Technical colleges and small workshops want to cut five sides of a small part in one clamping, but have neither the floor nor the budget for an industrial machine. They need a small five-axis CNC milling machine for a bench, which two people can lift and which may be bolted down. It cuts plastics, aluminium and light steel parts, several hours a day, among chips and light coolant mist.

A specialist machine builder will make 200 a year and sell them through dealers, who fit spares on site. It has a small machining and sheet-metal shop. It won't pay for patterns or moulds, and two fitters assemble with hand tools.

The builder's existing control box supplies 36 V DC for the axes, 220 V for the spindle, coolant and a 25-pole signal cable. Dealers stock one motor pattern: 57 mm square face, holes on a 47.14 mm square, 38.1 mm pilot, 8 mm shaft. Stop button and guard door must cut all axis power without software, even if one switching device sticks.

| Need | Target or limit |
|---|---|
| Works cost | at most €6,000 |
| Travel along the tool | at least 110 mm |
| Travel across the tool | at least 150 × 150 mm, at any tilt up to 90° |
| Table | tilts 90° each way from facing the tool; turns endlessly |
| Work | 10 kg, 125 mm square |
| Linear speed | 100 mm/s |
| Load at the cutter, sideways | 150 N |
| Load on the table, downward | 250 N, work included |
| Spindle | 800 W, 24,000 rpm, ER11, 6 mm shanks |
| Fixtures | six M6 on an 80 mm circle |
| Space, all axes moving | 800 × 500 × 600 mm high |
| Mass | at most 50 kg |
| Size error | 0.1 mm over 100 mm |
| Fuses | changed with the machine in place |

The designer's answer:

**What the loads ask for**

The cutter's 150 N is the spindle's peak torque at a 6 mm tool: 0.45 N m / 0.003 m. On the table, 250 N covers that force and 10 kg of work. The hard duty is tilting. Work 125 mm square has a half diagonal of 88 mm, so it needs that radius free beside whatever carries the table.

**Lay the spindle down**

A vertical spindle over a tilting table is the usual choice. But the table's own motor reaches 260 mm from the tilt axis, and a 90° tilt one way would point it at the bench. The tilt axis would stand at least 260 mm up. With the tool reaching 25 mm below that axis, the height is 235 + 110 stroke + 67 tool and nose + 195 spindle = 607 mm, before any hose. That breaks the 600 mm limit.

With the spindle horizontal, the same motor stands upright when the table faces the tool and swings to the sides. Chips also fall off the work.

The spindle takes two slides, X along the bed and Z along the tool. The work takes the lift Y, the tilt A and the turn C. Supporting the tilting table at both ends would need a second lifted bearing, with its own column and rails. I hang it from one arm, 19 mm thick, whose face lies 100 mm from the C axis.

**Keep the Z screw beside the spindle**

Behind the spindle, the screw would start where the spindle ends at full retraction, x = 249 mm. Nut, buffer, support with coupling and motor add 28 + 5 + 59 + 107 mm, which gives 448 mm. With 373 mm on the table's side, the length is 821 mm, over the limit. Beside the spindle, the motor ends at 345 mm and the total is 718 mm. The price is a 77 mm sideways offset between screw and tool. A 20 mm rail with two flanged blocks under the clamp carries that moment.

**One motor rating for five axes**

One rating of integrated servo, 1 N m and 2 N m at peak, suits the dealers' pattern and keeps the drivers out of the bed. At 1,500 rpm, 100 mm/s needs a 4 mm lead. X and Z get 12 × 4 screws: 2π × 0.9 × 1 / 0.004 = 1,410 N. Y gets a 16 × 5 screw, with 1,130 N at 1,200 rpm. It must lift about 150 N of slide and 250 N on the table. That weight would turn the screw backwards, so only the Y servo has a brake.

Each screw has an angular-contact pair at the motor end and a ball bearing that can slide in its support at the tail, so that warmth can't load it. C7 screws and the motors' own encoders serve the cost aim; ground screws and scales don't.

**Turning and tilting without a brake**

The arm and C stage weigh about 8 kg and lie some 82 mm from the A axis: 6 N m. Ten kilograms on the table face, 61 mm from the axis, add 6 N m. The cutter at a corner of the work, 88 mm out on the table face, acts at 107 mm and adds 16 N m. Together that is 28 N m.

A 1:5 belt gives 5 N m. A strain-wave gear is strong enough, but costs more and would need a brake on each axis. A 1:50 worm at 44 % efficiency gives 22 N m rated and 44 N m at peak. Its lead angle, atan(4.71 / 69.1) = 3.9°, should hold the load unpowered. Full load, full cut and tilting together are therefore a peak duty. The friction angle behind those 44 % is only 4.9°, and vibration lowers it, so before release the A worm must be tested, run in, warm and shaken, holding the 12 N m of arm and work without power. If it creeps, A takes a servo with a brake like that of Y, at extra cost.

Both stages share the worm set, hub, platter and motor bracket, again for cost. One 70 × 86 × 8 crossed-roller bearing takes force and moment within a 50 mm deep stage. A set screw swings the front plate about a dowel to close the backlash to 0.02 mm at the tightest tooth. At the work's corner, 107 mm from the tilt axis, that is 0.02 × 107 / 37.5 = 0.06 mm.

**Where the kilograms go**

The bed is a 128 × 300 × 92 mm block of 6061-T6, about 6 kg after milling. In steel it would weigh 17 kg and take the machine from 47 to 58 kg. A casting needs the patterns that the builder won't buy.

Steel C45 goes where sections are thin: column, saddle, arm and carriage plate. At equal thickness it is about three times as stiff as aluminium. These pieces are milled and blackened. Gear cases and motor plates are milled aluminium, round pieces are turned, and covers and flags are laser-cut. At 200 a year this needs programs and simple fixtures only. Each rail is pushed against one wall of its groove, so the mill sets the straightness.

**Power, stop and cables**

The electronics sit in a drawer in the bed's rear wall. Four screws release it. Its board gets a fuse for each servo and two force-guided relays in series, not in the model yet; either one cuts all five axes. The spindle's 220 V stays in a separate box outside.

One 6 mm cable serves each servo. That of C passes the hollow A hub: its 14.5 mm plug clears the platter's 15 mm bore. It lies loose for 425 mm behind the hub, where the tilt twists it 110° each way.

**Building and servicing it**

The bed is built first, then the column with its screw. An 80 mm high strap on dowels ties the column to the bed; the column is set square within the play of the dowels' slots before the screws are tightened. The X screw goes into its channel as a finished unit. The saddle follows, and only then the Z rail, which covers four of the saddle's screws. Both rotary stages are closed and adjusted on the bench. Before the Y servo comes off, the slide is lowered onto its buffer.

**Check against the brief**

- Works cost: not costed; to be priced before release. Worm gears, C7 screws, motor encoders, shared stage parts and the lack of patterns serve it.
- Along the tool: met, 125 mm; 119 mm where the spindle passes the arm at 75 mm cross travel.
- Across the tool: met. Sideways it's 167 mm, and the lift is 203 mm with the table facing the tool. With the table facing up, the C stage must stay off the bench, and the tool lies below the table's face in the top 27 mm. On feet 15 mm high that would leave 109 mm; feet of 60 mm let the slide go 42 mm lower, for 109 + 42 = 151 mm. With the table facing down, the C servo would meet the spindle clamp lower down, and a 300 mm column would leave 114 mm. The column is 340 mm high, with Y rails, Y screw and Y flag to match, for 114 + 40 = 154 mm. Past 90° the controller leaves only 26 mm.
- Tilt and turn: met, 110° each way and endless. The controller must move the slides clear first at some angles.
- Work: size met, with a 100 mm radius free beside the arm; on 15 mm feet, a corner turned downward would meet the bench in the lowest 12 mm of lift, and on the 60 mm feet it stays 33 mm clear. The 10 kg are met by torque, 12 of 22 N m.
- Speed: met, 100 mm/s.
- Cutter and table loads: met by drive force, at least 1,130 N against 400 N, though the tilt needs 28 N m at the worst point, between its rated 22 and peak 44 N m; stiffness to be tested.
- Several hours a day: not shown; wear of the worm sets and heat in the A servo must be worked out.
- Spindle, coolant, signal cable and motor pattern: met, with 800 W, 24,000 rpm, ER11, two hoses, 25 poles and the dealers' 57 mm face.
- 36 V supply: voltage met; the builder must confirm 28 A, and 55 A for 3 s.
- Fixtures: met, six M6 on 80 mm, 8 mm deep.
- Space: met, about 720 × 440 × 585 mm. The controller keeps the top 40 mm of the Y screw's travel for the table tilted down by 70° or more, where the C servo reaches at most 200 mm above the tilt axis instead of 260 mm.
- Mass: met, 47 kg.
- Size error: in doubt. The tilt's 0.06 mm and 0.05 mm from a C7 screw make 0.11 mm. No scale sees screw or worm errors; the controller must correct them, or finer screws go in. To be tested.
- Stop: to be tested. Either relay opens all five supplies; the button and the door switch lie outside the machine and plug into its stop socket.
- Fuses: met, four screws free the drawer.
- Chips and mist: the stages have lip seals, but rails and screws lie open, and the drawer has two small bend slots. Bellows and a seal for the slots must be added. To be tested.

There are other trade-offs. The tool stops 36 mm before the table, so work stands in a vice or chuck. Standing free and loaded, the machine may tip over, so it must be bolted down at its feet. The brief leaves that optional: the builder must agree, or the feet need a wider plate. The feed-screw supports hold by friction: two M5 screws at about 7 kN each, with friction of 0.15, resist 2.1 kN, while peak motor torque gives 2.8 kN. The current of the X and Z servos is therefore limited to 1.2 N m, which gives 1.7 kN.

design.py (build123d, millimetres) builds the pieces and their assembly, and ends with product, the parts list, where each made piece names the folder of its shop programs. Its other words: bodies: what moves as one, the first standing still; joins: how the copies of a body hold; joints: a tree, each at 0 in the pose drawn; after: joints that move first; stops: copies that meet at the end of a range; couples: gears, screws, belts and cables; cables: drawn only; order: each copy with the way it comes from, and how far; show: about six seconds of the product at work; carries: the load of its use; yearly: how many are made in a year; spec: the ratings, loads, sizes and flows of such a product; drives: what moves each axis; tools: tool points with their payload; unit: two parts of one bought reducer or screw. Part 1 of 3:

FILE: design.py
"""Desktop five-axis mill: a horizontal spindle on X and Z slides, the work on a Y slide with worm-driven A and C stages.

Frame: x along the spindle toward its rear (machine Z), y along the bed toward the column (machine X), z up (machine Y).
"""
from math import asin, atan2, cos, degrees, hypot, pi, radians, sin, sqrt, tan
from typing import NamedTuple

from build123d import *


# ---------------------------------------------------------------- sizes

X_RANGE, Y_RANGE, Z_RANGE = (-75, 92), (-113, 130), (-45, 80)
A_TILT, A_SWING = 37, 110  # A is 0 where the platter faces the spindle
Y_HOME, Y_LOW = 38, -88  # at its home Y leaves A free to swing; under Y_LOW the tilted C stage can reach the bench
LEAD_IN = 0.5
CORNER_R = 0.5  # breaks the corners of the steel plates that no chamfer mill reaches
GRIP, DOWEL_GRIP, CUP_GRIP, SEAL_GRIP = 0.01, 0.02, 0.04, 0.08  # of a bearing's rings, a dowel in the piece that keeps it, a drawn cup, a seal's rubber rim
CAP_GAP, RING_GAP = 0.3, 0.15  # left open beside a bearing's rings, so that the screws clamp the rings whatever their width
SEAT, Z_SEAT, SEAT_PLAY = 2, 1.5, 0.1  # the rails' grooves; each rail is pushed against its groove's first wall

# Base
FOOT_D, FOOT_H, FOOT_INSET, FOOT_M, FOOT_STUD = 20, 60, 11, 8, 10  # the feet give the tilted C stage room over the bench
REAR_FOOT_Y = 277
BASE_W, BASE_L, BASE_H, BASE_CHAMFER = 128, 300, 92, 3
CHANNEL_W, SUPPORT_ROOM, CHANNEL_R = 42, 52, 5.5

# Electronics bay in the base's rear wall, and the drawer that closes it; heights from the bay's floor
BAY_FLOOR, BAY_DEPTH, BAY_R = 4, 90, 10.5
BAY_Y, BAY_H, BAY_LOW_END, BAY_LOW_H = (70, 234), 43, 268, 34  # it is lower under the X screw's support
PANEL_T, PANEL_Y, PANEL_Z, TRAY_Y, TRAY_L = 1.5, (60, 278), (-3, 52), (81, 259), 88
BOARD_W, BOARD_L, BOARD_T, BOARD_AT, BOARD_HOLES, STANDOFF = 80, 148, 1.6, (80, 155), (70, 136), (4.2, 6)
BOARD_INLET, INLET_PITCH, INLET_HOLE = (-18, 65), 7.2, 4.5  # XT60
BOARD_LANES, LANE_POWER_X, LANE_SIGNAL_X = (10, 20, 30, 40, 50), 19, 27.5  # fuse, contacts and plugs of the Z, C, A, Y and X servos
BOARD_SIGNALS, BOARD_RIBBON, BOARD_STOP, BOARD_BRAKE = (-18, 0, 18, 36, 54), (20, -50), (8, -55), (8, 68)
RESISTOR_AT, RESISTOR_L, RESISTOR_HOLES, RESISTOR_FOOT = (73, 244.5), 50, (18.3, 19.8), 2
LEAD_Y, LEAD_PITCH, LEAD_Z = 92, 24, 33  # sockets of the stop circuit and of the Z, C, A, Y and X servos
LEAD_SOCKET, POWER_SOCKET, POWER_AT = (16, 19, 9), (20, 24, 16), (246, 19)  # thread, width across flats, height
SOCKET_BACK, SOCKET_NUT, LEAD_PLUG_D, LEAD_PLUG_L = 15, 3, 14.5, 36
SIGNAL_AT, SIGNAL_CUTOUT, SIGNAL_HOLES, SIGNAL_SHELL = (106, 15), (42.5, 11.4), 47, (41.3, 10.7)  # D-sub 25 to IEC 60807, mounted from behind
JACK_THREAD = (2.84, 0.635)  # 4-40 UNC
CABLE_D, LEAD_D, SOCKET_THREAD = 6, 2, 10

# Spindle box and coolant union on the rear wall, the water under the mains
BOX_AT, SPINDLE_BOX, BOX_ROOM, BOX_INLET_Z, BOX_GLAND_Y = (105, 73), (30, 62, 26), (20, 48, 20), 11.5, 14
EARTH_Y, TAG_T, TAG_L, TAG_EYE = 10, 0.8, 17, 2.5
UNION_Y, UNION_Z, UNION_PORTS = 40, 12, 20

# Linear guides: rail width, height, length, hole pitch, first hole;
# block width, length, length without its end seals, height, holes across and along, depth of their threads
class Guide(NamedTuple):
    w: float
    h: float
    length: float
    pitch: float
    first: float
    block_w: float
    block_l: float
    body_l: float
    block_h: float
    across: float
    along: float
    thread: float


X_GUIDE = Guide(12, 8, 275, 25, 15, 27, 45.4, 32.4, 13, 20, 20, 3.5)  # MGN12H
Y_GUIDE = Guide(15, 10, 340, 40, 30, 32, 42.1, 26.7, 16, 25, 20, 4)  # MGN15C
Z_GUIDE = Guide(20, 15.5, 229, 60, 24.5, 59, 50, 29, 28, 49, 0, 0)  # EGW20SB, screwed from below
X_RAIL_SPAN, Y_RAIL_SPAN = 88, 74
X_BLOCKS_Y = (98, 150)
Y_BLOCKS_Z = (-39, 12)  # from the A axis

# Ball screws: diameter, lead; nut body, length, flange diameter, width over its flats, thickness, bolt circle, bolt angle
class BallScrew(NamedTuple):
    d: float
    lead: float
    body: float
    length: float
    flange: float
    flats: float
    thick: float
    circle: float
    angle: float


FEED_SCREW = BallScrew(12, 4, 24, 28, 40, 25, 6, 32, 30)  # SFK1204, X and Z
LIFT_SCREW = BallScrew(16, 5, 28, 38, 48, 40, 10, 38, 45)  # SFS1605, Y
NUT_PLAY, JOURNAL_GRIP = 0.05, 0.005  # the journals are ground to k5
BUFFER_T, FEED_BUFFER, LIFT_BUFFER = 5, (20, 26), (23, 28)  # polyurethane rings: bore and outside
SHOULDER = 2  # behind a bearing's outer ring
CIRCLIP = {6: (5, 11, 0.7), 10: (8, 16, 1)}  # DIN 6799 by shaft: groove, outside, thickness

# Servos, NEMA 23 face. A drive's frame lies on that face: z toward the load, y toward the terminal box.
SERVO_W, SERVO_HOLES, SERVO_PILOT, SERVO_SHAFT, SERVO_SHAFT_L = 57, 47.14, 38.1, 8, 20.6
SERVO_FLANGE, SERVO_COLLAR, SERVO_CASE_W, SERVO_FLAT = 5, 18, 55, 39
SHORT_SERVO_L, LIFT_SERVO_L, TILT_SERVO_L = 107, 132, 140
BOX_W, BOX_H, BOX_L, SERVO_SEAM = 50, 17, 58, 0.6
PLUG_W, PLUG_H, PLUG_OUT, PLUG_GRIP = 24, 8, 6, 0.02
SWITCH_PLUG, SWITCH_PLUG_X = (5, 4), 18.5
COUPLING_D, COUPLING_AT, HUB_L, JAW_L = 25, 2, 11, 8
CLAMP_SCREW_X, CLAMP_SCREW_Z = 8, 7  # of a hub's screw, from the axis and from the jaws
COUPLING_ROOM, PILOT_DEPTH, KEY_HOLE, KEY_SLOT = 31, 2, 8, 6
SHAFT_END = COUPLING_AT + HUB_L + JAW_L + 0.5  # where a driven shaft begins
KEY_SLOT_END = COUPLING_AT + HUB_L + JAW_L + CLAMP_SCREW_Z + KEY_SLOT / 2

# Supports of the X and Z screws, eared like EK8 and EF8
SUPPORT_W, SUPPORT_H, SUPPORT_EAR, SUPPORT_TOP, SUPPORT_BOSS, SUPPORT_HOLES = 50, 20, 7, 15, 26, 37
CAP_AT, CAP_T, FIXED_L, FLOATING_L = 36, 5, 18, 14
FIXED_AT = CAP_AT + CAP_T
FIXED_END = FIXED_AT + FIXED_L
THRUST_AT = FIXED_AT + 1  # first angular-contact bearing, on all three screws
LOCK_THREAD = (33, THRUST_AT + 1)  # for the lock nut
FEED_LOCK_NUT, LIFT_LOCK_NUT = (8, 14, 6.5), (12, 19, 8)  # thread, outside, height
FEED_BEARING, TAIL_BEARING = (8, 22, 7), (6, 19, 6)  # 708 and 626: bore, outside, width
TAIL_AT = 6  # floating bearing behind its support's face
X_PLATE_T, Z_PLATE_T, PLATE_FOOT = 16, 9, 30

# X axis
X_SCREW_X, X_SCREW_Z, X_MOTOR_Y, X_NUT_Y = 68, 133, 292, 136
X_HOLDER_W, HOLDER_SKIRT = 38, 14
CHANNEL_FLOOR = X_SCREW_Z - SUPPORT_H - FOOT_H

# Saddle and Z axis
SPINDLE_Y, SPINDLE_Z = 91, 237
SADDLE_L, SADDLE_Y, SADDLE_T = Z_GUIDE.length, (44, 192), 10
SADDLE_Z = FOOT_H + BASE_H - SEAT + X_GUIDE.block_h
SADDLE_TOP = SADDLE_Z + SADDLE_T
Z_SCREW_Y, Z_NUT_X, Z_HOLDER_TOP = 168, 94, 22
CLAMP_X, CLAMP_L, CLAMP_Y, CLAMP_Z = 59, 78, (-43, 51), (-52, 46)  # y and z from the spindle's axis
SLIT_W, PINCH_Y, PINCH_PITCH = 2, 43, 29.5
Z_BLOCK_ROOM = 1  # between the Z blocks and the second wall of their seat
SPINDLE_D, SPINDLE_L, SPINDLE_X = 65, 195, -26
NOSE_D, NOSE_L, COLLET_NUT_D, COLLET_NUT_L = 14, 29, 16, 12  # ER11 with a mini nut
CUTTER_D, CUTTER_OUT = 6, 38  # the stroke ends 36 before the platter: the work stands in a vice or chuck

# Column and Y axis; the column's x from the screw
Y_SCREW_X, Y_SCREW_Y, COLUMN_Y = -93, 323, 282
COLUMN_X, COLUMN_T, COLUMN_H = (-47, 78), 29, Y_GUIDE.length
HEEL_H, HEEL_R, HEEL_SCREWS_Z = 80, 9, (10, 33)  # the column's corner joint with the base
STRAP_X, STRAP_T, STRAP_ROWS, COVER_T = (-44, 36), 12, (21.5, 69), 2
WINDOW_W, WINDOW_Z, WINDOW_R, SLOT_Y = 54, (13, 322), 6.5, 19
RIB_W, RIB_D = 18, 33
MOUNT_H, MOUNT_PLATE, MOUNT_EAR, MOUNT_W, MOUNT_NECK, MOUNT_D = 25, 10, 10, 88, 46, 41
Y_HOUSING_W, Y_HOUSING_H, SLEEVE_D, SLEEVE_PILOT, LOCK_HOLE = 48, 36, 34, 3, 5
LIFT_BEARING, FOOT_BEARING = (12, 28, 8), (10, 22, 6)  # 7001 and 6900
FOOT_AT = 3
Y_HOLDER_W, Y_HOLDER_BACK = 40, 19
CARRIAGE_T, CARRIAGE_TOP, CARRIAGE_PLAY = 8, -32, 0.5  # a plate let into the A housing's back

# Rotary stages. A stage's frame lies on its front face: z out through the platter, x toward the motor.
A_X, A_Z, C_DROP = -113, 235, 69  # C_DROP: from the A axis down to the C stage's face
STAGE_HALF, STAGE_T, PLATE_T, STAGE_FLOOR = 72, 50, 12, 11
A_REACH, A_FAR, C_REACH, C_FAR = 64, 74, 74, 72  # from the axis to the motor's side and to the other
C_HEEL_R, C_BEVEL = 15, 5
PLATTER_D, PLATTER_T, PLATTER_TOP, PLATTER_BORE = 116, 12, 8, 15
FIXTURE_CIRCLE, DOWEL_CIRCLE, HUB_CIRCLE = 80, 86, 56
SMALL_FIXTURES = {30: (0, 90, 180, 270), 68: (-15, 105), 88: (-90, 90)}  # M3 holes: circle and angles
COLLAR_D, COLLAR_H, RECESS = 126, 3.5, 4.5
DRAIN_D, DRAIN_L, DRAIN_AT = 3, 17, (-12, -3.5)  # from the C platter's recess
GEAR_ROOM_D, PLATE_BOSS_FLAT, GLAND_BOSS_D, GLAND_BOSS_H = 110, 47, 38, 6
MESH_PLAY, PIVOT_X = 0.15, -64  # a front plate swings about its dowel to set the backlash
MESH_FLAT, MESH_Z, MESH_SCREW_L = 54, -16.5, 16  # a set screw pushes it toward the worm, on a flat of its spigot
ROLLER_BEARING, ROLLER_AT = (70, 86, 8), -11  # RAU7008
ROLLER_END = ROLLER_AT - ROLLER_BEARING[2]
SEAT_END = ROLLER_END + RING_GAP  # of hub and front plate
HUB_SEAL, TUBE_SEAL, WORM_SEAL = (75, 85, 5), (25, 32, 4), (10, 19, 5)
HUB_BORE, HUB_SPIGOT, WHEEL_BORE, WHEEL_PILOT, TUBE_END = 18, 26, 40, 6, -38
TUBE_NOSE, TUBE_RAMP = 22.5, 30  # lead-in to DIN 3760, diameter and angle: the hub's tube enters its seal against the lip
RING_D, RING_BORE, RING_FLAT, RING_OPENING, RING_T = 106, 81, 40, 54, 3
MODULE, TEETH, SHIFT, WORM_PITCH_D, WHEEL_FACE, BACKLASH = 1.5, 50, 1, 22, 12, 0.06  # 1:50
WORM_LEAD, WORM_OFFSET, WORM_Z = pi * MODULE, (MODULE * (TEETH + 2 * SHIFT) + WORM_PITCH_D) / 2, -32
BRACKET_L, BRACKET_PLATE, BRACKET_FOOT, BRACKET_W, BRACKET_WEB, BRACKET_Y = 46, 17, 11, 34, 17.5, (-20, 36)
WORM_BEARING, WORM_CUP, WORM_SHANK, WORM_ROOM = LIFT_BEARING, (12, 16, 10), 16, 25.5  # 7001 and BK1210
WORM_SHIM = (20, 27.8, 0.5)  # DIN 988, picked at assembly so that the cap clamps the outer rings
WORM_HEAD_Z, WORM_THREAD_Z, WORM_TAIL_Z = 51, (89, 141), 172  # bearing pair, thread and needle cup in the drive's frame
WORM_SHOULDER, WORM_ROOM_END = WORM_HEAD_Z + 2 * WORM_BEARING[2], WORM_TAIL_Z - 2
WORM_CAP_Z, WORM_NOSE_D, WORM_CAP_BORE, WORM_SEAL_Z = (34.5, 39.5, WORM_HEAD_Z - WORM_SHIM[2]), 23, 22, 36  # nose, shoulder and face
GROOVE_W, GROOVE_ANGLE = 12, 24  # cable way in the carriage plate
HALL_L, HALL_TIP, HALL_Y, HALL_Z = 22, 53, 12, -8.25
MAGNET_R, MAGNET_W, MAGNET_T = 50, 5, 2  # half a ring, so that the switch tells on which side of 0 a stage stands
MAGNET_END = round(degrees(atan2(HALL_Y, HALL_TIP)))

# Arm: x from the A axis toward the C stage, z out of the A platter
ARM_W, ARM_L, ARM_T, ARM_STEP = 96, 121, 19, 2  # work of 140 square turns past it
ARM_GROOVE, ARM_GROOVE_W, ARM_GROOVE_DEPTH = ((0, 0), (52, -16), (ARM_L + 10, -16)), 8, 14

# Home flags
FLAG_T, FLAG_W, FLAG_BLADE, FLAG_EDGE = 1, 23, 9, 5
Y_FLAG_L, Y_FLAG_W, Y_FLAG_FOOT, FLAG_FLANGE = 110, 10, 32, 7
Z_FLAG_FOOT, Z_FLAG_HOLES = 16, (11, 19)
HOME_MARGIN = 2  # a flag breaks its beam so far before the buffer

# ---------------------------------------------------------------- places

UP, DOWN, LEFT, RIGHT, FRONT, BACK = Rot(0, 0, 0), Rot(180, 0, 0), Rot(0, -90, 0), Rot(0, 90, 0), Rot(90, 0, 0), Rot(-90, 0, 0)


def frame(origin, x_dir, z_dir):
    return Location(Plane(origin, x_dir, z_dir))


def grid(xs, ys, zs, way=UP):
    """Places at all combinations of the coordinates, each facing the same way."""
    each = lambda v: v if isinstance(v, (tuple, list)) else (v,)
    return [Pos(x, y, z) * way for x in each(xs) for y in each(ys) for z in each(zs)]


def ring(diameter, angles, z, way=UP):
    return [Pos(diameter / 2 * cos(radians(a)), diameter / 2 * sin(radians(a)), z) * way for a in angles]


def about(middle, span):
    return middle - span / 2, middle + span / 2


def placed(frames, places):
    return [f * p for f in frames for p in places]


BED_Z, COLUMN_TOP = FOOT_H + BASE_H, FOOT_H + COLUMN_H
BASE, COLUMN = Pos(0, 0, FOOT_H), Pos(Y_SCREW_X, COLUMN_Y, FOOT_H)
SADDLE, CLAMP = Pos(0, SPINDLE_Y, SADDLE_Z), Pos(CLAMP_X, SPINDLE_Y, SPINDLE_Z)
SPINDLE = frame((SPINDLE_X, SPINDLE_Y, SPINDLE_Z), (0, 1, 0), (-1, 0, 0))
DRAWER = BASE * Pos(0, 0, BAY_FLOOR)
BOARD, RESISTOR = DRAWER * Pos(*BOARD_AT, STANDOFF[1]), DRAWER * Pos(*RESISTOR_AT, PANEL_T)
RIBS = grid(about(Y_SCREW_X, WINDOW_W + RIB_W), COLUMN_Y + COLUMN_T, FOOT_H)
COLUMN_BACK, STRAP_BACK = COLUMN_Y + COLUMN_T + RIB_D, COLUMN_Y + COLUMN_T + STRAP_T
COLUMN_COVER = Pos(Y_SCREW_X, COLUMN_BACK, FOOT_H + COLUMN_H / 2) * BACK

A_BACK = COLUMN_Y + SEAT - Y_GUIDE.block_h
A_STAGE = frame((A_X, A_BACK - STAGE_T, A_Z), (-1, 0, 0), (0, -1, 0))
A_TABLE, CARRIAGE_FACE = A_STAGE * Rot(0, 0, A_TILT), CARRIAGE_T - STAGE_T
ARM = A_TABLE * Pos(0, 0, PLATTER_TOP)
C_OUT = A_BACK - STAGE_T - PLATTER_TOP - SPINDLE_Y  # from the A platter to the C axis
C_HEEL, C_SEAT = C_OUT - ARM_T + ARM_STEP, C_DROP + (PLATE_T + STAGE_T) / 2  # from the C axis to the arm, and along the arm to the heel's middle
C_STAGE = ARM * frame((C_DROP, 0, C_OUT), (0, -1, 0), (-1, 0, 0))
STAGES, TABLES = (A_STAGE, C_STAGE), (A_TABLE, C_STAGE)
worm_side = lambda side: Rot(0, 0, 90 - 90 * side)  # turns +y toward a stage's worm
RINGS = (A_STAGE * worm_side(-1), C_STAGE * worm_side(1))


def worm_drive(reach, side):
    """The drive's frame in a stage whose worm lies on that side of its axis."""
    return frame((reach + BRACKET_L, side * WORM_OFFSET, WORM_Z), (0, 0, -side), (-1, 0, 0))


X_DRIVE = frame((X_SCREW_X, X_MOTOR_Y, X_SCREW_Z), (-1, 0, 0), (0, -1, 0))
Z_DRIVE = frame((SADDLE_L + Z_PLATE_T, Z_SCREW_Y, SADDLE_TOP + SUPPORT_H), (0, 1, 0), (-1, 0, 0))
Y_DRIVE = frame((Y_SCREW_X, Y_SCREW_Y, COLUMN_TOP + MOUNT_H), (-1, 0, 0), (0, 0, -1))
A_DRIVE, C_DRIVE = A_STAGE * worm_drive(A_REACH, -1), C_STAGE * worm_drive(C_REACH, 1)
FEED_DRIVES, WORM_DRIVES = (X_DRIVE, Z_DRIVE), (A_DRIVE, C_DRIVE)
DRIVES = (X_DRIVE, Z_DRIVE, Y_DRIVE, A_DRIVE, C_DRIVE)

# Along each drive: the nut's flange face, and the floating support's face
X_NUT_AT, Z_NUT_AT = X_MOTOR_Y - X_NUT_Y, SADDLE_L + Z_PLATE_T - Z_NUT_X
Y_HOUSING_TOP, Y_HOUSING_END = MOUNT_H + CAP_GAP, MOUNT_H + Y_HOUSING_H
Y_NUT_AT = Y_HOUSING_END + BUFFER_T + Y_RANGE[1]
X_TAIL = X_NUT_AT + FEED_SCREW.length - X_RANGE[0] + BUFFER_T
Z_TAIL = Z_NUT_AT + FEED_SCREW.length - Z_RANGE[0] + BUFFER_T
Y_TAIL = Y_NUT_AT + LIFT_SCREW.length - Y_RANGE[0] + BUFFER_T
X_NUT, Z_NUT, Y_NUT = X_DRIVE * Pos(0, 0, X_NUT_AT), Z_DRIVE * Pos(0, 0, Z_NUT_AT), Y_DRIVE * Pos(0, 0, Y_NUT_AT)
FEED_TAILS, Y_FOOT = (X_DRIVE * Pos(0, 0, X_TAIL), Z_DRIVE * Pos(0, 0, Z_TAIL)), Y_DRIVE * Pos(0, 0, Y_TAIL)
Y_FOOT_Y = (COLUMN_Y + SLOT_Y - Y_SCREW_Y, MOUNT_D / 2)
Z_HOLDER_FOOT = SPINDLE_Y + CLAMP_Y[1] - Z_SCREW_Y

# A rail's frame: x along it from its end, z out of its seat
X_RAILS = [frame((x, 0, BED_Z - SEAT), (0, 1, 0), (0, 0, 1)) for x in about(X_SCREW_X, X_RAIL_SPAN)]
Y_RAILS = [frame((x, COLUMN_Y + SEAT, FOOT_H), (0, 0, 1), (0, -1, 0)) for x in about(Y_SCREW_X, Y_RAIL_SPAN)]
Z_RAIL = Pos(0, SPINDLE_Y, SADDLE_TOP - Z_SEAT)
Z_BLOCK_TOP = SADDLE_TOP - Z_SEAT + Z_GUIDE.block_h
X_BLOCKS = placed(X_RAILS, grid(X_BLOCKS_Y, 0, 0))
Y_BLOCKS = placed(Y_RAILS, grid([A_Z - FOOT_H + z for z in Y_BLOCKS_Z], 0, 0))
Z_BLOCKS = placed([Z_RAIL], grid(about(CLAMP_X + CLAMP_L / 2, Z_GUIDE.block_l + 0.2), 0, 0))

# The work overhangs the feet, so for use the machine is bolted to the bench or to its enclosure's floor: four M8 screws from below, into the steel feet.
FEET = [*grid((FOOT_INSET, BASE_W - FOOT_INSET), FOOT_INSET, FOOT_H, DOWN),
        Pos(BASE_W - FOOT_INSET, REAR_FOOT_Y, FOOT_H) * DOWN, COLUMN * Pos(COLUMN_X[0] + FOOT_D / 2, FOOT_D / 2, 0) * DOWN]

# On the drawer's panel and the rear wall
panel_port = lambda y, z: DRAWER * Pos(BASE_W + PANEL_T, y, z) * RIGHT
STOP_PORT, *LEAD_PORTS = (panel_port(LEAD_Y + k * LEAD_PITCH, LEAD_Z) for k in range(6))
POWER_PORT, SIGNAL_PORT = panel_port(*POWER_AT), panel_port(*SIGNAL_AT)
JACK_POSTS = grid(0, about(0, SIGNAL_HOLES), 0)
RESISTOR_STUDS = [Pos(side * RESISTOR_HOLES[0] / 2, side * RESISTOR_HOLES[1] / 2, 0) for side in (-1, 1)]
UNION, MAINS = BASE * Pos(BASE_W, UNION_Y, UNION_Z) * RIGHT, BASE * Pos(BASE_W, *BOX_AT) * RIGHT
BOX_INLET, BOX_GLAND = Pos(0, -SPINDLE_BOX[1] / 2, BOX_INLET_Z) * FRONT, Pos(0, BOX_GLAND_Y, SPINDLE_BOX[2])
EARTH = MAINS * Pos(0, EARTH_Y, 0) * Rot(0, 0, -90)

# Home switches (slot along their y) and flags. Z homes backward, then X toward the column, then Y, and last A and C.
# The long Y flag covers the upper switch from Y_HOME up and the lower one from Y_LOW down, where the controller goes only with A at 0
Y_FLAG_TOP, X_FLAG_Y = A_Z - STAGE_HALF + Y_FLAG_L, 140
X_SWITCH = frame((BASE_W + FLAG_T / 2, X_FLAG_Y - X_RANGE[1] + HOME_MARGIN, SADDLE_Z), (1, 0, 0), (0, 0, -1))
Z_SWITCH = frame((CLAMP_X + CLAMP_L + FLAG_BLADE + Z_RANGE[1] - HOME_MARGIN, 138, SADDLE_TOP), (0, 1, 0), (0, 0, 1))
Y_SWITCHES = [frame((-27.5, COLUMN_Y, z), (1, 0, 0), (0, -1, 0)) for z in (Y_FLAG_TOP + Y_HOME, Y_FLAG_TOP - Y_FLAG_L + Y_LOW)]
Y_LEAD_HOLE, Y_LEAD_D = Y_SWITCHES[1] * Pos(5.5, 120, 0), 8
X_FLAG = frame((BASE_W, X_FLAG_Y, BED_Z + 6), (0, 1, 0), (1, 0, 0))
Z_FLAG = frame((CLAMP_X + CLAMP_L, Z_SWITCH.position.Y + FLAG_T / 2, SADDLE_TOP + 5), (0, 1, 0), (1, 0, 0))
Y_FLAG = frame((Y_SWITCHES[0].position.X + FLAG_T / 2, A_BACK, Y_FLAG_TOP), (1, 0, 0), (0, 1, 0))
A_HALL = Pos(HALL_TIP, HALL_Y, HALL_Z) * RIGHT
C_HALL = Pos(HALL_Y, -HALL_TIP, HALL_Z) * FRONT  # faces the arm, as the stage's far side comes down to the bench
DRAIN = Pos(-C_FAR, *DRAIN_AT) * LEFT
LOCK_KEY = Pos(0, MOUNT_D / 2, THRUST_AT - LIFT_LOCK_NUT[2] / 2) * BACK  # the way to the set screw of the Y screw's lock nut
MESH_SCREW = Pos(0, -MESH_FLAT - MESH_SCREW_L, MESH_Z) * FRONT  # in a stage whose worm lies toward +y

# Cable clips: the screw at the origin, the cable along x at CLIP_EYE
CLIP_EYE, CLIP_BORE = (0, 9, 5.5), 6.4
C_CLIPS = [C_STAGE * Pos(55, 22.5, -STAGE_T) * DOWN, C_STAGE * Pos(25, -60, -STAGE_T) * Rot(0, 0, -90) * DOWN]
CLIP_Z = (155, 185)
COLUMN_CLIPS = [*grid(RIBS[0].position.X, COLUMN_BACK + COVER_T, CLIP_Z, BACK), *grid(RIBS[1].position.X, COLUMN_BACK + COVER_T, CLIP_Z, BACK * Rot(0, 0, 90))]
SADDLE_CLIPS = grid(214, (73, 93, 113, Z_SCREW_Y + CLIP_EYE[1]), SADDLE_Z, DOWN)
CLIPS = [*COLUMN_CLIPS, *SADDLE_CLIPS, *C_CLIPS]

# ---------------------------------------------------------------- screws and dowels

# All screws but those of covers, clips, board and earth go in with medium threadlocker.
PITCH = {3: 0.5, 4: 0.7, 5: 0.8, 6: 1, 8: 1.25, 12: 1.5, 16: 1.5}
CLEARANCE = {3: 3.4, 4: 4.5, 5: 5.5, 6: 6.6, 8: 9}
COUNTERBORE = {3: 6.2, 4: 7.5, 5: 9.5, 6: 11, 8: 14}
CAP_HEAD = {3: (5.5, 2.5), 4: (7, 3), 5: (8.5, 4), 6: (10, 5), 8: (13, 6)}  # ISO 4762: diameter, key
BUTTON_HEAD = {3: (5.7, 1.65, 2), 4: (7.6, 2.2, 2.5), 5: (9.5, 2.75, 3)}  # ISO 7380: diameter, height, key


class Screws(NamedTuple):
    """A pattern of screws. Each seat lies under a head; grip is what the shank passes, sink the counterbore's depth."""
    m: int
    length: float
    grip: float
    seats: list
    sink: float = 0
    standard: str = "ISO4762"

    def at(self, *frames):
        return self._replace(seats=placed(frames, self.seats))


def rail_screws(guide, m, length, sink):
    count = int((guide.length - guide.first) // guide.pitch) + 1
    return Screws(m, length, guide.h - sink, grid([guide.first + k * guide.pitch for k in range(count)], 0, guide.h - sink), sink)


def nut_screws(screw, m, length, standard):
    a = screw.angle
    return Screws(m, length, screw.thick, ring(screw.circle, (a, -a, 180 - a, 180 + a), 0, DOWN), 0, standard)


def block_holes(guide, lift):
    return grid(about(0, guide.along), about(0, guide.across), guide.block_h + lift)


def plate_screws(reach):
    return Screws(4, 16, 7.5, grid((reach - 19, -11, -66), about(0, 134), -4.5), 4.5)


def motor_plate_screws(thickness):
    return Screws(4, 12, 4.5, grid(about(0, 24), 25, thickness - 4.5, DOWN), thickness - 4.5)


def support_screws(z):
    return Screws(5, 30, SUPPORT_H + SUPPORT_EAR - 5.5, grid(about(0, SUPPORT_HOLES), 5.5 - SUPPORT_EAR, z, FRONT), 5.5)


def flag_screws(places):
    return Screws(3, 6, FLAG_T, places, 0, "ISO7380")


SIXTHS, TWELFTHS, DIAGONALS = range(0, 360, 60), range(30, 360, 60), range(45, 360, 90)
X_RAIL_SCREWS, Y_RAIL_SCREWS, Z_RAIL_SCREWS = rail_screws(X_GUIDE, 3, 10, 4.5), rail_screws(Y_GUIDE, 3, 10, 4.5), rail_screws(Z_GUIDE, 5, 14, 8.5)
X_BLOCK_SCREWS = Screws(3, 8, 5, block_holes(X_GUIDE, 5), SADDLE_T - 5).at(*X_BLOCKS)
# One of the sixteen holes falls in the cable's way and stays empty.
Y_BLOCK_SEATS = [s for s in placed(Y_BLOCKS, block_holes(Y_GUIDE, 4.5)) if (s.position - Vector(A_X, A_BACK - 4.5, A_Z)).length > GROOVE_W]
Y_BLOCK_SCREWS = Screws(3, 8, 4.5, Y_BLOCK_SEATS, CARRIAGE_T - 4.5)
# The closed A stage goes onto its plate with two screws from behind, beside the column, and two from the front, all outside the gear room.
CARRIAGE_SCREWS = Screws(5, 16, CARRIAGE_T, grid(57, (-22, 42), -STAGE_T, DOWN))
A_HOUSING_SCREWS = Screws(5, 20, 13, grid(-67.5, [-z for z in Y_BLOCKS_Z], CARRIAGE_FACE + 13), -CARRIAGE_FACE - 13)
Z_BLOCK_SCREWS = Screws(5, 16, 9, grid(0, about(0, Z_GUIDE.across), Z_GUIDE.block_h - 9, DOWN))
FEED_NUT_SCREWS, LIFT_NUT_SCREWS = nut_screws(FEED_SCREW, 3, 12, "ISO4762"), nut_screws(LIFT_SCREW, 5, 20, "ISO7380")
X_HOLDER_SCREWS = Screws(4, 14, 5.5, grid(about(0, 26), X_SCREW_Z - SADDLE_Z - 5.5, (11, 23), FRONT), 4.5)
Z_HOLDER_SCREWS = Screws(4, 50, 41.5, grid(Z_HOLDER_FOOT + 41.5, -16, (11.5, 22.5), RIGHT), 4.5)
Y_HOLDER_SCREWS = Screws(4, 12, 3.5, grid(about(0, 24), A_BACK - Y_SCREW_Y - 3.5, (17, 31), FRONT), CARRIAGE_T - 3.5)
FIXED_SCREWS, FLOATING_SCREWS = support_screws(FIXED_AT + FIXED_L / 2), support_screws(FLOATING_L / 2)
CAP_SCREWS = Screws(3, 10, CAP_T, grid(about(0, 19), about(0, 22), CAP_AT, DOWN))
X_PLATE_SCREWS, Z_PLATE_SCREWS = motor_plate_screws(X_PLATE_T), motor_plate_screws(Z_PLATE_T)
MOTOR_SCREWS = Screws(4, 12, SERVO_FLANGE, grid(about(0, SERVO_HOLES), about(0, SERVO_HOLES), -SERVO_FLANGE, DOWN))
PINCH_SCREWS = Screws(6, 45, 35, grid([CLAMP_L / 2 + k * PINCH_PITCH for k in (-1, 0, 1)], PINCH_Y, 35 - SLIT_W / 2), CLAMP_Z[1] - 35 + SLIT_W / 2)
BASE_STRAP_SCREWS, COLUMN_STRAP_SCREWS = (Screws(6, length, STRAP_BACK - 6.5 - face, grid(xs, STRAP_BACK - 6.5, [FOOT_H + z for z in STRAP_ROWS], BACK), 6.5)
                                          for length, face, xs in ((30, BASE_L, (10, 27)), (16, COLUMN_Y + COLUMN_T, (-34, -12))))
HEEL_SCREWS = Screws(8, 35, 22, grid(22, BASE_L - 9, [FOOT_H + z for z in HEEL_SCREWS_Z], RIGHT), BASE_W - 22)
RIB_SCREWS = Screws(6, 35, RIB_D - 6.5, grid(0, RIB_D - 6.5, (30, 110, 210, 310), BACK), 6.5)
COLUMN_COVER_SCREWS = Screws(4, 10, COVER_T, grid(about(0, WINDOW_W + RIB_W), (-100, 10, 100), COVER_T), 0, "ISO7380")
BAY_COVER_SCREWS = Screws(4, 10, PANEL_T, [panel_port(y, z) for y in (PANEL_Y[0] + 5, PANEL_Y[1] - 5) for z in (18, 46)], 0, "ISO7380")
Y_FOOT_SCREWS = Screws(5, 45, 37, grid(about(0, 40), Y_FOOT_Y[0] + 37, WINDOW_Z[0] / 2, BACK), 5.5)
MOUNT_SCREWS = Screws(5, 12, MOUNT_EAR - 5.5, grid(about(0, WINDOW_W + RIB_W), (-5, 12), MOUNT_H - MOUNT_EAR + 5.5, DOWN), 5.5)
Y_HOUSING_SCREWS = Screws(4, 40, Y_HOUSING_H - 4.5, grid(about(0, 36), about(0, 30), Y_HOUSING_END - 4.5), 4.5)
BRACKET_SCREWS = Screws(4, 20, BRACKET_FOOT, grid(about(0, 24), about(0, 27), BRACKET_L - BRACKET_FOOT, DOWN))
A_PLATE_SCREWS, C_PLATE_SCREWS = plate_screws(A_REACH), plate_screws(C_REACH)
RING_SCREWS = Screws(3, 8, RING_T + RING_GAP, ring(96, range(135, 450, 45), ROLLER_END - RING_T, DOWN))
WHEEL_SCREWS = Screws(4, 20, 14 + RING_GAP, ring(HUB_CIRCLE, SIXTHS, ROLLER_END - 14, DOWN), 5)
PLATTER_SCREWS = Screws(4, 14, PLATTER_T - 4.5, ring(HUB_CIRCLE, TWELFTHS, PLATTER_TOP - 4.5), 4.5)
ARM_SCREWS = Screws(6, 16, ARM_T - 9.5, ring(FIXTURE_CIRCLE, SIXTHS, ARM_T - 9.5), 9.5)
C_HOUSING_SCREWS = Screws(8, 25, ARM_T - ARM_STEP - 8.5, grid(about(C_SEAT, 18), about(0, 68), 8.5, DOWN), 8.5)
BOARD_SCREWS = Screws(3, 6, BOARD_T, grid(about(0, BOARD_HOLES[0]), (0, *about(0, BOARD_HOLES[1])), BOARD_T), 0, "ISO7380")
STANDOFFS = [BOARD * seat * Pos(0, 0, -BOARD_T - STANDOFF[1]) for seat in BOARD_SCREWS.seats]
SWITCH_SCREWS = Screws(3, 8, 3, grid(about(0, 18), 0, 3), 0, "ISO7380")
X_FLAG_SCREWS = flag_screws(grid((FLAG_EDGE, FLAG_W - FLAG_EDGE), -FLAG_W + FLAG_EDGE, FLAG_T))
Y_FLAG_SCREWS = flag_screws(grid((FLAG_EDGE - Y_FLAG_FOOT, 3 * FLAG_EDGE - Y_FLAG_FOOT), Y_FLAG_L - Y_FLAG_W / 2, FLAG_T))
Z_FLAG_SCREWS = flag_screws(grid(FLAG_EDGE - Z_FLAG_FOOT, Z_FLAG_HOLES, FLAG_T))
BOX_SCREWS = Screws(3, 35, SPINDLE_BOX[2], [Pos(side * 11.5, side * 27, SPINDLE_BOX[2]) for side in (-1, 1)])
UNION_SCREWS = Screws(4, 20, 12, grid(0, 0, 12))
EARTH_SCREWS = Screws(4, 8, TAG_T, grid(0, 0, TAG_T))
CLIP_SCREWS = Screws(4, 8, 1.5, grid(0, 0, 1.5), 0, "ISO7380")
COVER_CLIP_SCREWS = CLIP_SCREWS._replace(grip=CLIP_SCREWS.grip + COVER_T).at(*COLUMN_CLIPS)

# Dowels, ISO 2338: each place lies in the joint face, with half of the pin on either side
SMALL_DOWEL, LARGE_DOWEL = (4, 10), (5, 14)
# Where a first dowel or a pilot already places a piece, the next dowel only clocks it: it enters a slot that points to the first.
SLOT_PLAY, SLOT_ROOM = 0.02, 0.4  # across and along
HUB_DOWEL_ANGLE = 15
PLATTER_DOWEL, WHEEL_DOWEL = (ring(HUB_CIRCLE, [HUB_DOWEL_ANGLE], z)[0] for z in (PLATTER_TOP - PLATTER_T, ROLLER_END))
Z_HOLDER_DOWEL = Pos(Z_HOLDER_FOOT, 0, 17) * RIGHT
ARM_DOWELS, C_DOWEL = ring(DOWEL_CIRCLE, (45, -45), 0), Pos(C_SEAT, 0, ARM_T - ARM_STEP)
PIVOT_DOWEL, CARRIAGE_DOWELS = Pos(PIVOT_X, 0, -PLATE_T), grid((-46, 48), 62, CARRIAGE_FACE)
# The axes are squared by dowels: two in the base and two in the column meet the strap, and two under the saddle lie against the first rail's blocks.
BASE_DOWELS, COLUMN_DOWELS = (grid(x, y, [FOOT_H + z for z in STRAP_ROWS], BACK) for x, y in ((18, BASE_L), (-23, COLUMN_Y + COLUMN_T)))
SADDLE_DOWELS = grid(X_RAILS[0].position.X + (X_GUIDE.block_w + SMALL_DOWEL[0]) / 2, X_BLOCKS_Y, SADDLE_Z, DOWN)
# The slots, each along its place's x
WHEEL_SLOT, HOUSING_SLOT = WHEEL_DOWEL * Rot(0, 0, HUB_DOWEL_ANGLE), CARRIAGE_DOWELS[1] * DOWN
PLATTER_SLOT = Pos(0, 0, PLATTER_TOP) * ARM_DOWELS[1] * Rot(0, 0, 90)
PLATTER_HUB_SLOT = PLATTER_DOWEL * Rot(0, 0, HUB_DOWEL_ANGLE) * DOWN
STRAP_SLOTS = [BASE.inverse() * dowels[1] * DOWN * Rot(0, 0, 90) for dowels in (BASE_DOWELS, COLUMN_DOWELS)]

# ---------------------------------------------------------------- features


def turned(*outline):
    """A solid of revolution about z from its half outline (radius, z)."""
    return Solid.revolve(Face(Wire.make_polygon([(r, 0, z) for r, z in outline])), 360, Axis.Z)


def stepped(*steps, top=0, lead_in=0, point=False):
    """A hole from z = top downward, each step a diameter and the depth at which it ends; point: it ends in a 140 degree drill."""
    outline, z = [(0, top)], top
    for d, depth in steps:
        outline += [(d / 2 + lead_in, z), (d / 2, z - lead_in)] if lead_in and z == top else [(d / 2, z)]
        z = -depth
        outline.append((d / 2, z))
    return turned(*outline, (0, z - point * d / 2 * tan(radians(20))))


def tapped(m, depth, pitch=None, through=0):
    """A tapped hole; its drill goes two pitches further, or through."""
    pitch = pitch or PITCH[m]
    return stepped((m, depth), (m - pitch, through or depth + 2 * pitch), point=not through)


def cut(tool, places, piece=Location()):
    """Takes the tool out at each place; piece is where the piece at hand lies in the places' frame."""
    add([tool.moved(piece.inverse() * p) for p in places], mode=Mode.SUBTRACT)


def clear(screws, piece=Location()):
    """Clearance holes for a pattern of screws, with their counterbores."""
    shank = (CLEARANCE[screws.m], screws.grip)
    cut(stepped((COUNTERBORE[screws.m], 0), shank, top=screws.sink) if screws.sink else stepped(shank), screws.seats, piece)


def tap(screws, piece=Location(), through=0):
    """Tapped holes for a pattern of screws."""
    depth = round(screws.length - screws.grip + 1.5 * PITCH[screws.m] + 0.3, 1)
    cut(stepped((screws.m, through)) if through else tapped(screws.m, depth), [s * Pos(0, 0, -screws.grip) for s in screws.seats], piece)


def ream(dowel, places, piece=Location(), grip=0):
    """Blind holes under the places for half a dowel."""
    d, length = dowel
    cut(stepped((d - grip, length / 2 + 1), (d - 0.2, length / 2 + 2), point=True), places, piece)


def slot(dowel, places):
    """Blind slots under the places for half a dowel."""
    d, length = dowel
    with BuildSketch() as section:
        SlotOverall(d + SLOT_ROOM, d + SLOT_PLAY)
    cut(Solid.extrude(section.sketch.face(), (0, 0, -length / 2 - 1)), places)


def slab(xs, ys, zs, radius=0, along=Axis.Z, mode=Mode.ADD):
    """A box between pairs of coordinates, its edges along one axis rounded."""
    (x0, x1), (y0, y1), (z0, z1) = sorted(xs), sorted(ys), sorted(zs)
    box = Solid.make_box(x1 - x0, y1 - y0, z1 - z0, Plane((x0, y0, z0)))
    add(box.fillet(radius, box.edges().filter_by(along)) if radius else box, mode=mode)


def pocket(xs, ys, zs, radius=0, along=Axis.Z):
    slab(xs, ys, zs, radius, along, Mode.SUBTRACT)


def sleeve(bore, outside, z0, z1):
    return turned((bore / 2, z0), (outside / 2, z0), (outside / 2, z1), (bore / 2, z1))


def hexagon(across, z0, z1):
    with BuildSketch(Plane.XY.offset(z0)) as section:
        RegularPolygon(across / 2, 6, major_radius=False, rotation=30)
    return Solid.extrude(section.sketch.face(), (0, 0, z1 - z0))


def rail_seat(middle, guide):
    return middle - guide.w / 2, middle + guide.w / 2 + SEAT_PLAY


def spigot(d, z, way):
    """Outline points of a shaft's end at z, with its lead-in; way is +1 where the shaft goes on toward +z."""
    return [(d / 2 - LEAD_IN, z), (d / 2, z + way * LEAD_IN)][::way]


# ---------------------------------------------------------------- made pieces: frame


def make_base():
    """The bed of the X axis, with the electronics bay in its rear wall."""
    floor, top, plate_y = CHANNEL_FLOOR, BASE_H, X_MOTOR_Y - X_PLATE_T
    tail_y, fixed_y = X_MOTOR_Y - X_TAIL, X_MOTOR_Y - FIXED_AT
    with BuildPart() as base:
        Box(BASE_W, BASE_L, BASE_H, align=Align.MIN)
        chamfer(base.edges().filter_by(Axis.Y).group_by(Axis.Z)[-1], BASE_CHAMFER)
        pocket(about(X_SCREW_X, CHANNEL_W), (tail_y, BASE_L), (floor, top))
        pocket(about(X_SCREW_X, SUPPORT_ROOM), (tail_y - FLOATING_L - 3, tail_y + 3), (floor, top), CHANNEL_R)
        pocket(about(X_SCREW_X, SUPPORT_ROOM), (fixed_y - FIXED_L - 3, fixed_y + 3), (floor, top), CHANNEL_R)
        pocket(about(X_SCREW_X, SERVO_W + 2), (plate_y, BASE_L), (X_SCREW_Z - PLATE_FOOT - FOOT_H - 1, top + 10), CHANNEL_R, Axis.Y)
        for x in about(X_SCREW_X, X_RAIL_SPAN):
            pocket(rail_seat(x, X_GUIDE), (-5, X_GUIDE.length + 3.5), (top - SEAT, top), 3.5)
        for end, height in ((BAY_Y[1], BAY_H), (BAY_LOW_END, BAY_LOW_H)):
            pocket((BASE_W - BAY_DEPTH, BASE_W), (BAY_Y[0], end), (BAY_FLOOR, BAY_FLOOR + height), BAY_R, Axis.X)
        cut(tapped(FOOT_M, FOOT_STUD + 2), FEET[:3], BASE)
        clear(HEEL_SCREWS, BASE)
        ream(LARGE_DOWEL, BASE_DOWELS, BASE, DOWEL_GRIP)
        for screws in (X_RAIL_SCREWS.at(*X_RAILS), FIXED_SCREWS.at(X_DRIVE), FLOATING_SCREWS.at(FEED_TAILS[0]), X_PLATE_SCREWS.at(X_DRIVE), BASE_STRAP_SCREWS,
                       BAY_COVER_SCREWS, X_FLAG_SCREWS.at(X_FLAG), BOX_SCREWS.at(MAINS), UNION_SCREWS.at(UNION), EARTH_SCREWS.at(EARTH)):
            tap(screws, BASE)
    return base.part


def make_bay_cover():
    """A drawer: its panel holds the sockets, its tray the board and the brake resistor. With four screws out, the fuses can be changed where the machine stands."""
    back, inner, outer, relief = BASE_W - TRAY_L, BASE_W, BASE_W + PANEL_T, 3 * PANEL_T
    with BuildPart() as cover:
        slab((inner, outer), PANEL_Y, PANEL_Z, 2, Axis.X)
        pocket((inner, outer), (TRAY_Y[0] - PANEL_T, TRAY_Y[1] + PANEL_T), (PANEL_Z[0], relief))
        with BuildSketch(Plane.XZ.offset(-TRAY_Y[1])) as section:
            Polygon((back, 0), (outer, 0), (outer, relief), (inner, relief), (inner, PANEL_T), (back, PANEL_T), align=None)
            fillet(section.vertices().sort_by_distance((outer, 0))[0], 2 * PANEL_T)
            fillet(section.vertices().sort_by_distance((inner, PANEL_T))[0], PANEL_T)
        extrude(amount=TRAY_Y[1] - TRAY_Y[0])
        with BuildSketch(Plane(DRAWER.inverse() * SIGNAL_PORT)):
            RectangleRounded(*SIGNAL_CUTOUT[::-1], 3.4)
            SlotCenterToCenter(SIGNAL_HOLES, 3.2, rotation=90)
        extrude(amount=-PANEL_T, mode=Mode.SUBTRACT)
        cut(stepped((LEAD_SOCKET[0] + 0.3, PANEL_T)), [STOP_PORT, *LEAD_PORTS], DRAWER)
        cut(stepped((POWER_SOCKET[0] + 0.3, PANEL_T)), [POWER_PORT], DRAWER)
        cut(stepped((STANDOFF[0], 0), top=PANEL_T), STANDOFFS, DRAWER)
        cut(stepped((3, PANEL_T)), placed([RESISTOR], RESISTOR_STUDS), DRAWER)
        clear(BAY_COVER_SCREWS, DRAWER)
    return cover.part


def make_spindle_box():
    """Keeps the spindle's 220 V out of the bay; the base's wall closes it. Its rim takes liquid sealant"""
    (width, length, height), (room_w, room_l, room_h) = SPINDLE_BOX, BOX_ROOM
    with BuildPart() as box:
        slab(about(0, width), about(0, length), (0, height), 2)
        pocket(about(0, room_w), about(0, room_l), (0, room_h), CHANNEL_R)
        cut(stepped((16, (length - room_l) / 2 + CHANNEL_R)), [BOX_INLET])
        cut(stepped((16, height - room_h)), [BOX_GLAND])
        clear(BOX_SCREWS)
    return box.part


def make_column():
    """The plate that carries the Y rails; its heel bears on the base's side."""
    heel = -Y_SCREW_X
    with BuildPart() as column:
        with BuildSketch(Plane.XZ) as outline:
            Polygon((COLUMN_X[0], 0), (heel, 0), (heel, HEEL_H), (COLUMN_X[1], HEEL_H), (COLUMN_X[1], COLUMN_H), (COLUMN_X[0], COLUMN_H), align=None)
            root, *corners = outline.vertices().sort_by_distance((COLUMN_X[1], HEEL_H))
            fillet(corners, CORNER_R)
            fillet(outline.vertices().sort_by_distance(root)[0], HEEL_R)
            with Locations((0, sum(WINDOW_Z) / 2)):
                RectangleRounded(WINDOW_W, WINDOW_Z[1] - WINDOW_Z[0], WINDOW_R, mode=Mode.SUBTRACT)
        extrude(amount=-COLUMN_T)
        pocket(about(0, WINDOW_W), (SLOT_Y, COLUMN_T), (0, COLUMN_H))
        for x in about(0, Y_RAIL_SPAN):
            pocket(rail_seat(x, Y_GUIDE), (0, SEAT), (0, COLUMN_H))
        cut(stepped((Y_LEAD_D, COLUMN_T)), [Y_LEAD_HOLE], COLUMN)
        cut(tapped(FOOT_M, FOOT_STUD + 2), FEET[3:], COLUMN)
        ream(LARGE_DOWEL, COLUMN_DOWELS, COLUMN, DOWEL_GRIP)
        for screws in (Y_RAIL_SCREWS.at(*Y_RAILS), RIB_SCREWS.at(*RIBS), HEEL_SCREWS, COLUMN_STRAP_SCREWS,
                       Y_FOOT_SCREWS.at(Y_FOOT), SWITCH_SCREWS.at(*Y_SWITCHES)):
            tap(screws, COLUMN)
    return column.part


def make_corner_strap():
    """Ties the column's back to the base's end, and stands it upright. The column is set square within the slots' play; then these screws and the heel's are tightened."""
    with BuildPart() as strap:
        slab(STRAP_X, (BASE_L, STRAP_BACK), (0, HEEL_H))
        pocket((STRAP_X[0], 1), (BASE_L, STRAP_BACK - STRAP_T), (0, HEEL_H))
        ream(LARGE_DOWEL, [BASE_DOWELS[0] * DOWN, COLUMN_DOWELS[0] * DOWN], BASE)
        slot(LARGE_DOWEL, STRAP_SLOTS)
        clear(BASE_STRAP_SCREWS, BASE)
        clear(COLUMN_STRAP_SCREWS, BASE)
    return strap.part

def make_column_rib():
    with BuildPart() as rib:
        Box(RIB_W, RIB_D, COLUMN_H, align=(Align.CENTER, Align.MIN, Align.MIN))
        fillet(rib.edges().filter_by(Axis.Y), CORNER_R)
        clear(RIB_SCREWS)
        for screws in (MOUNT_SCREWS.at(Y_DRIVE), COLUMN_COVER_SCREWS.at(COLUMN_COVER), COVER_CLIP_SCREWS):
            tap(screws._replace(seats=[s for s in screws.seats if s.position.X < Y_SCREW_X]), RIBS[0])
    return rib.part


def make_column_cover():
    with BuildPart() as cover:
        with BuildSketch():
            RectangleRounded(WINDOW_W + 2 * RIB_W, COLUMN_H - 4, 3)
        extrude(amount=COVER_T)
        clear(COLUMN_COVER_SCREWS)
        clear(COVER_CLIP_SCREWS, COLUMN_COVER)
    return cover.part


def make_saddle():
    """Rides on the X blocks and is the bed of the Z axis."""
    with BuildPart() as saddle:
        slab((0, SADDLE_L), [y - SPINDLE_Y for y in SADDLE_Y], (0, SADDLE_T))
        pocket((0, SADDLE_L), rail_seat(0, Z_GUIDE), (SADDLE_T - Z_SEAT, SADDLE_T))
        cut(stepped((SMALL_DOWEL[0] - DOWEL_GRIP, SADDLE_T)), SADDLE_DOWELS, SADDLE)
        clear(X_BLOCK_SCREWS, SADDLE)
        clear(X_HOLDER_SCREWS.at(X_NUT), SADDLE)
        for screws in (Z_RAIL_SCREWS.at(Z_RAIL), FIXED_SCREWS.at(Z_DRIVE), FLOATING_SCREWS.at(FEED_TAILS[1]),
                       SWITCH_SCREWS.at(Z_SWITCH), CLIP_SCREWS.at(*SADDLE_CLIPS)):
            tap(screws, SADDLE, through=SADDLE_T)
        for screws in (Z_PLATE_SCREWS.at(Z_DRIVE), SWITCH_SCREWS.at(X_SWITCH)):
            tap(screws, SADDLE)
    return saddle.part


def make_spindle_clamp():
    """Straddles the Z blocks, which are pushed against their seat's first wall; three screws close its slit on the 65 H7 spindle seat."""
    with BuildPart() as clamp:
        slab((0, CLAMP_L), CLAMP_Y, CLAMP_Z)
        cut(stepped((SPINDLE_D, CLAMP_L), lead_in=LEAD_IN), [LEFT])
        pocket((0, CLAMP_L), (-Z_GUIDE.block_w / 2, Z_GUIDE.block_w / 2 + Z_BLOCK_ROOM), (CLAMP_Z[0], Z_BLOCK_TOP - SPINDLE_Z))
        pocket((0, CLAMP_L), (0, CLAMP_Y[1]), about(0, SLIT_W))
        clear(PINCH_SCREWS)
        tap(PINCH_SCREWS)
        ream(SMALL_DOWEL, [Z_NUT * Z_HOLDER_DOWEL], CLAMP, DOWEL_GRIP)
        for screws in (Z_BLOCK_SCREWS.at(*Z_BLOCKS), Z_HOLDER_SCREWS.at(Z_NUT), Z_FLAG_SCREWS.at(Z_FLAG)):
            tap(screws, CLAMP)
    return clamp.part


# ---------------------------------------------------------------- made pieces: ball-screw drives


def support_body(z0, z1):
    slab(about(0, SUPPORT_W), (-SUPPORT_EAR, SUPPORT_H), (z0, z1))
    slab(about(0, SUPPORT_BOSS), (-SUPPORT_TOP, 0), (z0, z1))


def make_fixed_support():
    _, outside, width = FEED_BEARING
    with BuildPart() as support:
        support_body(FIXED_AT, FIXED_END)
        cut(stepped((outside - GRIP, THRUST_AT - FIXED_AT + 2 * width), (outside - 2 * SHOULDER, FIXED_L), lead_in=LEAD_IN), [Pos(0, 0, FIXED_AT) * DOWN])
        clear(FIXED_SCREWS)
        tap(CAP_SCREWS)
    return support.part


def make_support_cap():
    """Its spigot clamps the outer rings of the bearing pair; its flange stays clear of the support."""
    outside = FEED_BEARING[1]
    with BuildPart() as cap:
        slab(about(0, SUPPORT_BOSS), about(0, 2 * SUPPORT_TOP), (CAP_AT, FIXED_AT - CAP_GAP))
        add(sleeve(0, outside - 0.1, FIXED_AT - CAP_GAP, THRUST_AT))
        cut(stepped((outside - 2 * SHOULDER, THRUST_AT - CAP_AT)), [Pos(0, 0, THRUST_AT)])
        clear(CAP_SCREWS)
    return cap.part


def make_floating_support():
    with BuildPart() as support:
        support_body(0, FLOATING_L)
        cut(stepped((TAIL_BEARING[1], FLOATING_L), lead_in=LEAD_IN), [DOWN])
        clear(FLOATING_SCREWS)
    return support.part


def motor_plate(thickness, screws):
    with BuildPart() as plate:
        slab(about(0, SERVO_W), (-SERVO_W / 2, PLATE_FOOT), (0, thickness), 3)
        cut(stepped((SERVO_PILOT, thickness), lead_in=LEAD_IN), [DOWN])
        tap(MOTOR_SCREWS, through=thickness)
        clear(screws)
    return plate.part


def make_x_motor_plate():
    return motor_plate(X_PLATE_T, X_PLATE_SCREWS)


def make_z_motor_plate():
    return motor_plate(Z_PLATE_T, Z_PLATE_SCREWS)


def nut_holder(screw, xs, ys, flange_screws):
    slab(xs, ys, (screw.thick, screw.length))
    cut(stepped((screw.body + NUT_PLAY, screw.length - screw.thick), lead_in=LEAD_IN), [Pos(0, 0, screw.thick) * DOWN])
    tap(flange_screws)


def make_x_nut_holder():
    with BuildPart() as holder:
        nut_holder(FEED_SCREW, about(0, X_HOLDER_W), (X_SCREW_Z - SADDLE_Z, HOLDER_SKIRT + 2), FEED_NUT_SCREWS)
        tap(X_HOLDER_SCREWS)
    return holder.part


def make_z_nut_holder():
    with BuildPart() as holder:
        nut_holder(FEED_SCREW, (Z_HOLDER_FOOT, FEED_SCREW.flange / 2), (-Z_HOLDER_TOP, HOLDER_SKIRT + 2), FEED_NUT_SCREWS)
        clear(Z_HOLDER_SCREWS)
        ream(SMALL_DOWEL, [Z_HOLDER_DOWEL * DOWN])
    return holder.part


def make_y_nut_holder():
    with BuildPart() as holder:
        nut_holder(LIFT_SCREW, about(0, Y_HOLDER_W), (A_BACK - Y_SCREW_Y, Y_HOLDER_BACK), LIFT_NUT_SCREWS)
        tap(Y_HOLDER_SCREWS)
    return holder.part


def make_y_motor_mount():
    """Bridges the column's ribs; the servo stands on it and the bearing housing hangs under it."""
    with BuildPart() as mount:
        slab(about(0, SERVO_W), about(0, SERVO_W), (0, MOUNT_PLATE), 3)
        slab(about(0, MOUNT_NECK), about(0, MOUNT_D), (MOUNT_PLATE, MOUNT_H))
        slab(about(0, MOUNT_W), about(0, MOUNT_D), (MOUNT_H - MOUNT_EAR, MOUNT_H))
        cut(stepped((SERVO_PILOT, PILOT_DEPTH), (COUPLING_ROOM, MOUNT_H), lead_in=LEAD_IN), [DOWN])
        cut(stepped((COUPLING_ROOM, SLEEVE_PILOT), lead_in=LEAD_IN), [Pos(0, 0, MOUNT_H)])
        tap(MOTOR_SCREWS, through=MOUNT_PLATE)
        tap(Y_HOUSING_SCREWS)
        clear(MOUNT_SCREWS)
    return mount.part


def key_ways():
    """Let a straight key through to the clamp screw of the Y screw's hub and to the set screw of its lock nut"""
    pocket(about(-CLAMP_SCREW_X, KEY_SLOT), (0, MOUNT_D), (0, KEY_SLOT_END))
    cut(stepped((LOCK_HOLE, MOUNT_D / 2)), [LOCK_KEY])


def make_y_bearing_housing():
    """Stays clear of the mount, so that its screws draw the bearings against the sleeve."""
    _, outside, width = LIFT_BEARING
    with BuildPart() as housing:
        slab(about(0, Y_HOUSING_W), about(0, MOUNT_D), (Y_HOUSING_TOP, Y_HOUSING_END))
        cut(stepped((SLEEVE_D, FIXED_AT), (outside - GRIP, THRUST_AT + 2 * width), (outside - 2 * SHOULDER, Y_HOUSING_END),
                    top=-Y_HOUSING_TOP, lead_in=LEAD_IN), [DOWN])
        key_ways()
        clear(Y_HOUSING_SCREWS)
    return housing.part


Y_SLEEVE_OUTLINE = [
    (13.5, MOUNT_H - SLEEVE_PILOT), *spigot(COUPLING_ROOM - 0.06, MOUNT_H - SLEEVE_PILOT, 1), ((COUPLING_ROOM - 0.06) / 2, MOUNT_H),
    ((SLEEVE_D - 0.06) / 2, MOUNT_H), *spigot(SLEEVE_D - 0.06, FIXED_AT - 1, -1),
    (LIFT_BEARING[1] / 2 - 0.2, FIXED_AT - 1), (LIFT_BEARING[1] / 2 - 0.2, THRUST_AT), (11.5, THRUST_AT), (11.5, 34), (13.5, 34)]


def make_y_bearing_sleeve():
    """Centres the mount on the housing and clamps the outer rings."""
    with BuildPart() as part:
        add(turned(*Y_SLEEVE_OUTLINE))
        key_ways()
    return part.part


def make_y_foot_support():
    with BuildPart() as support:
        slab(about(0, WINDOW_W - 1), Y_FOOT_Y, (0, WINDOW_Z[0]))
        cut(stepped((FOOT_BEARING[1], WINDOW_Z[0]), lead_in=LEAD_IN), [DOWN])
        clear(Y_FOOT_SCREWS)
    return support.part
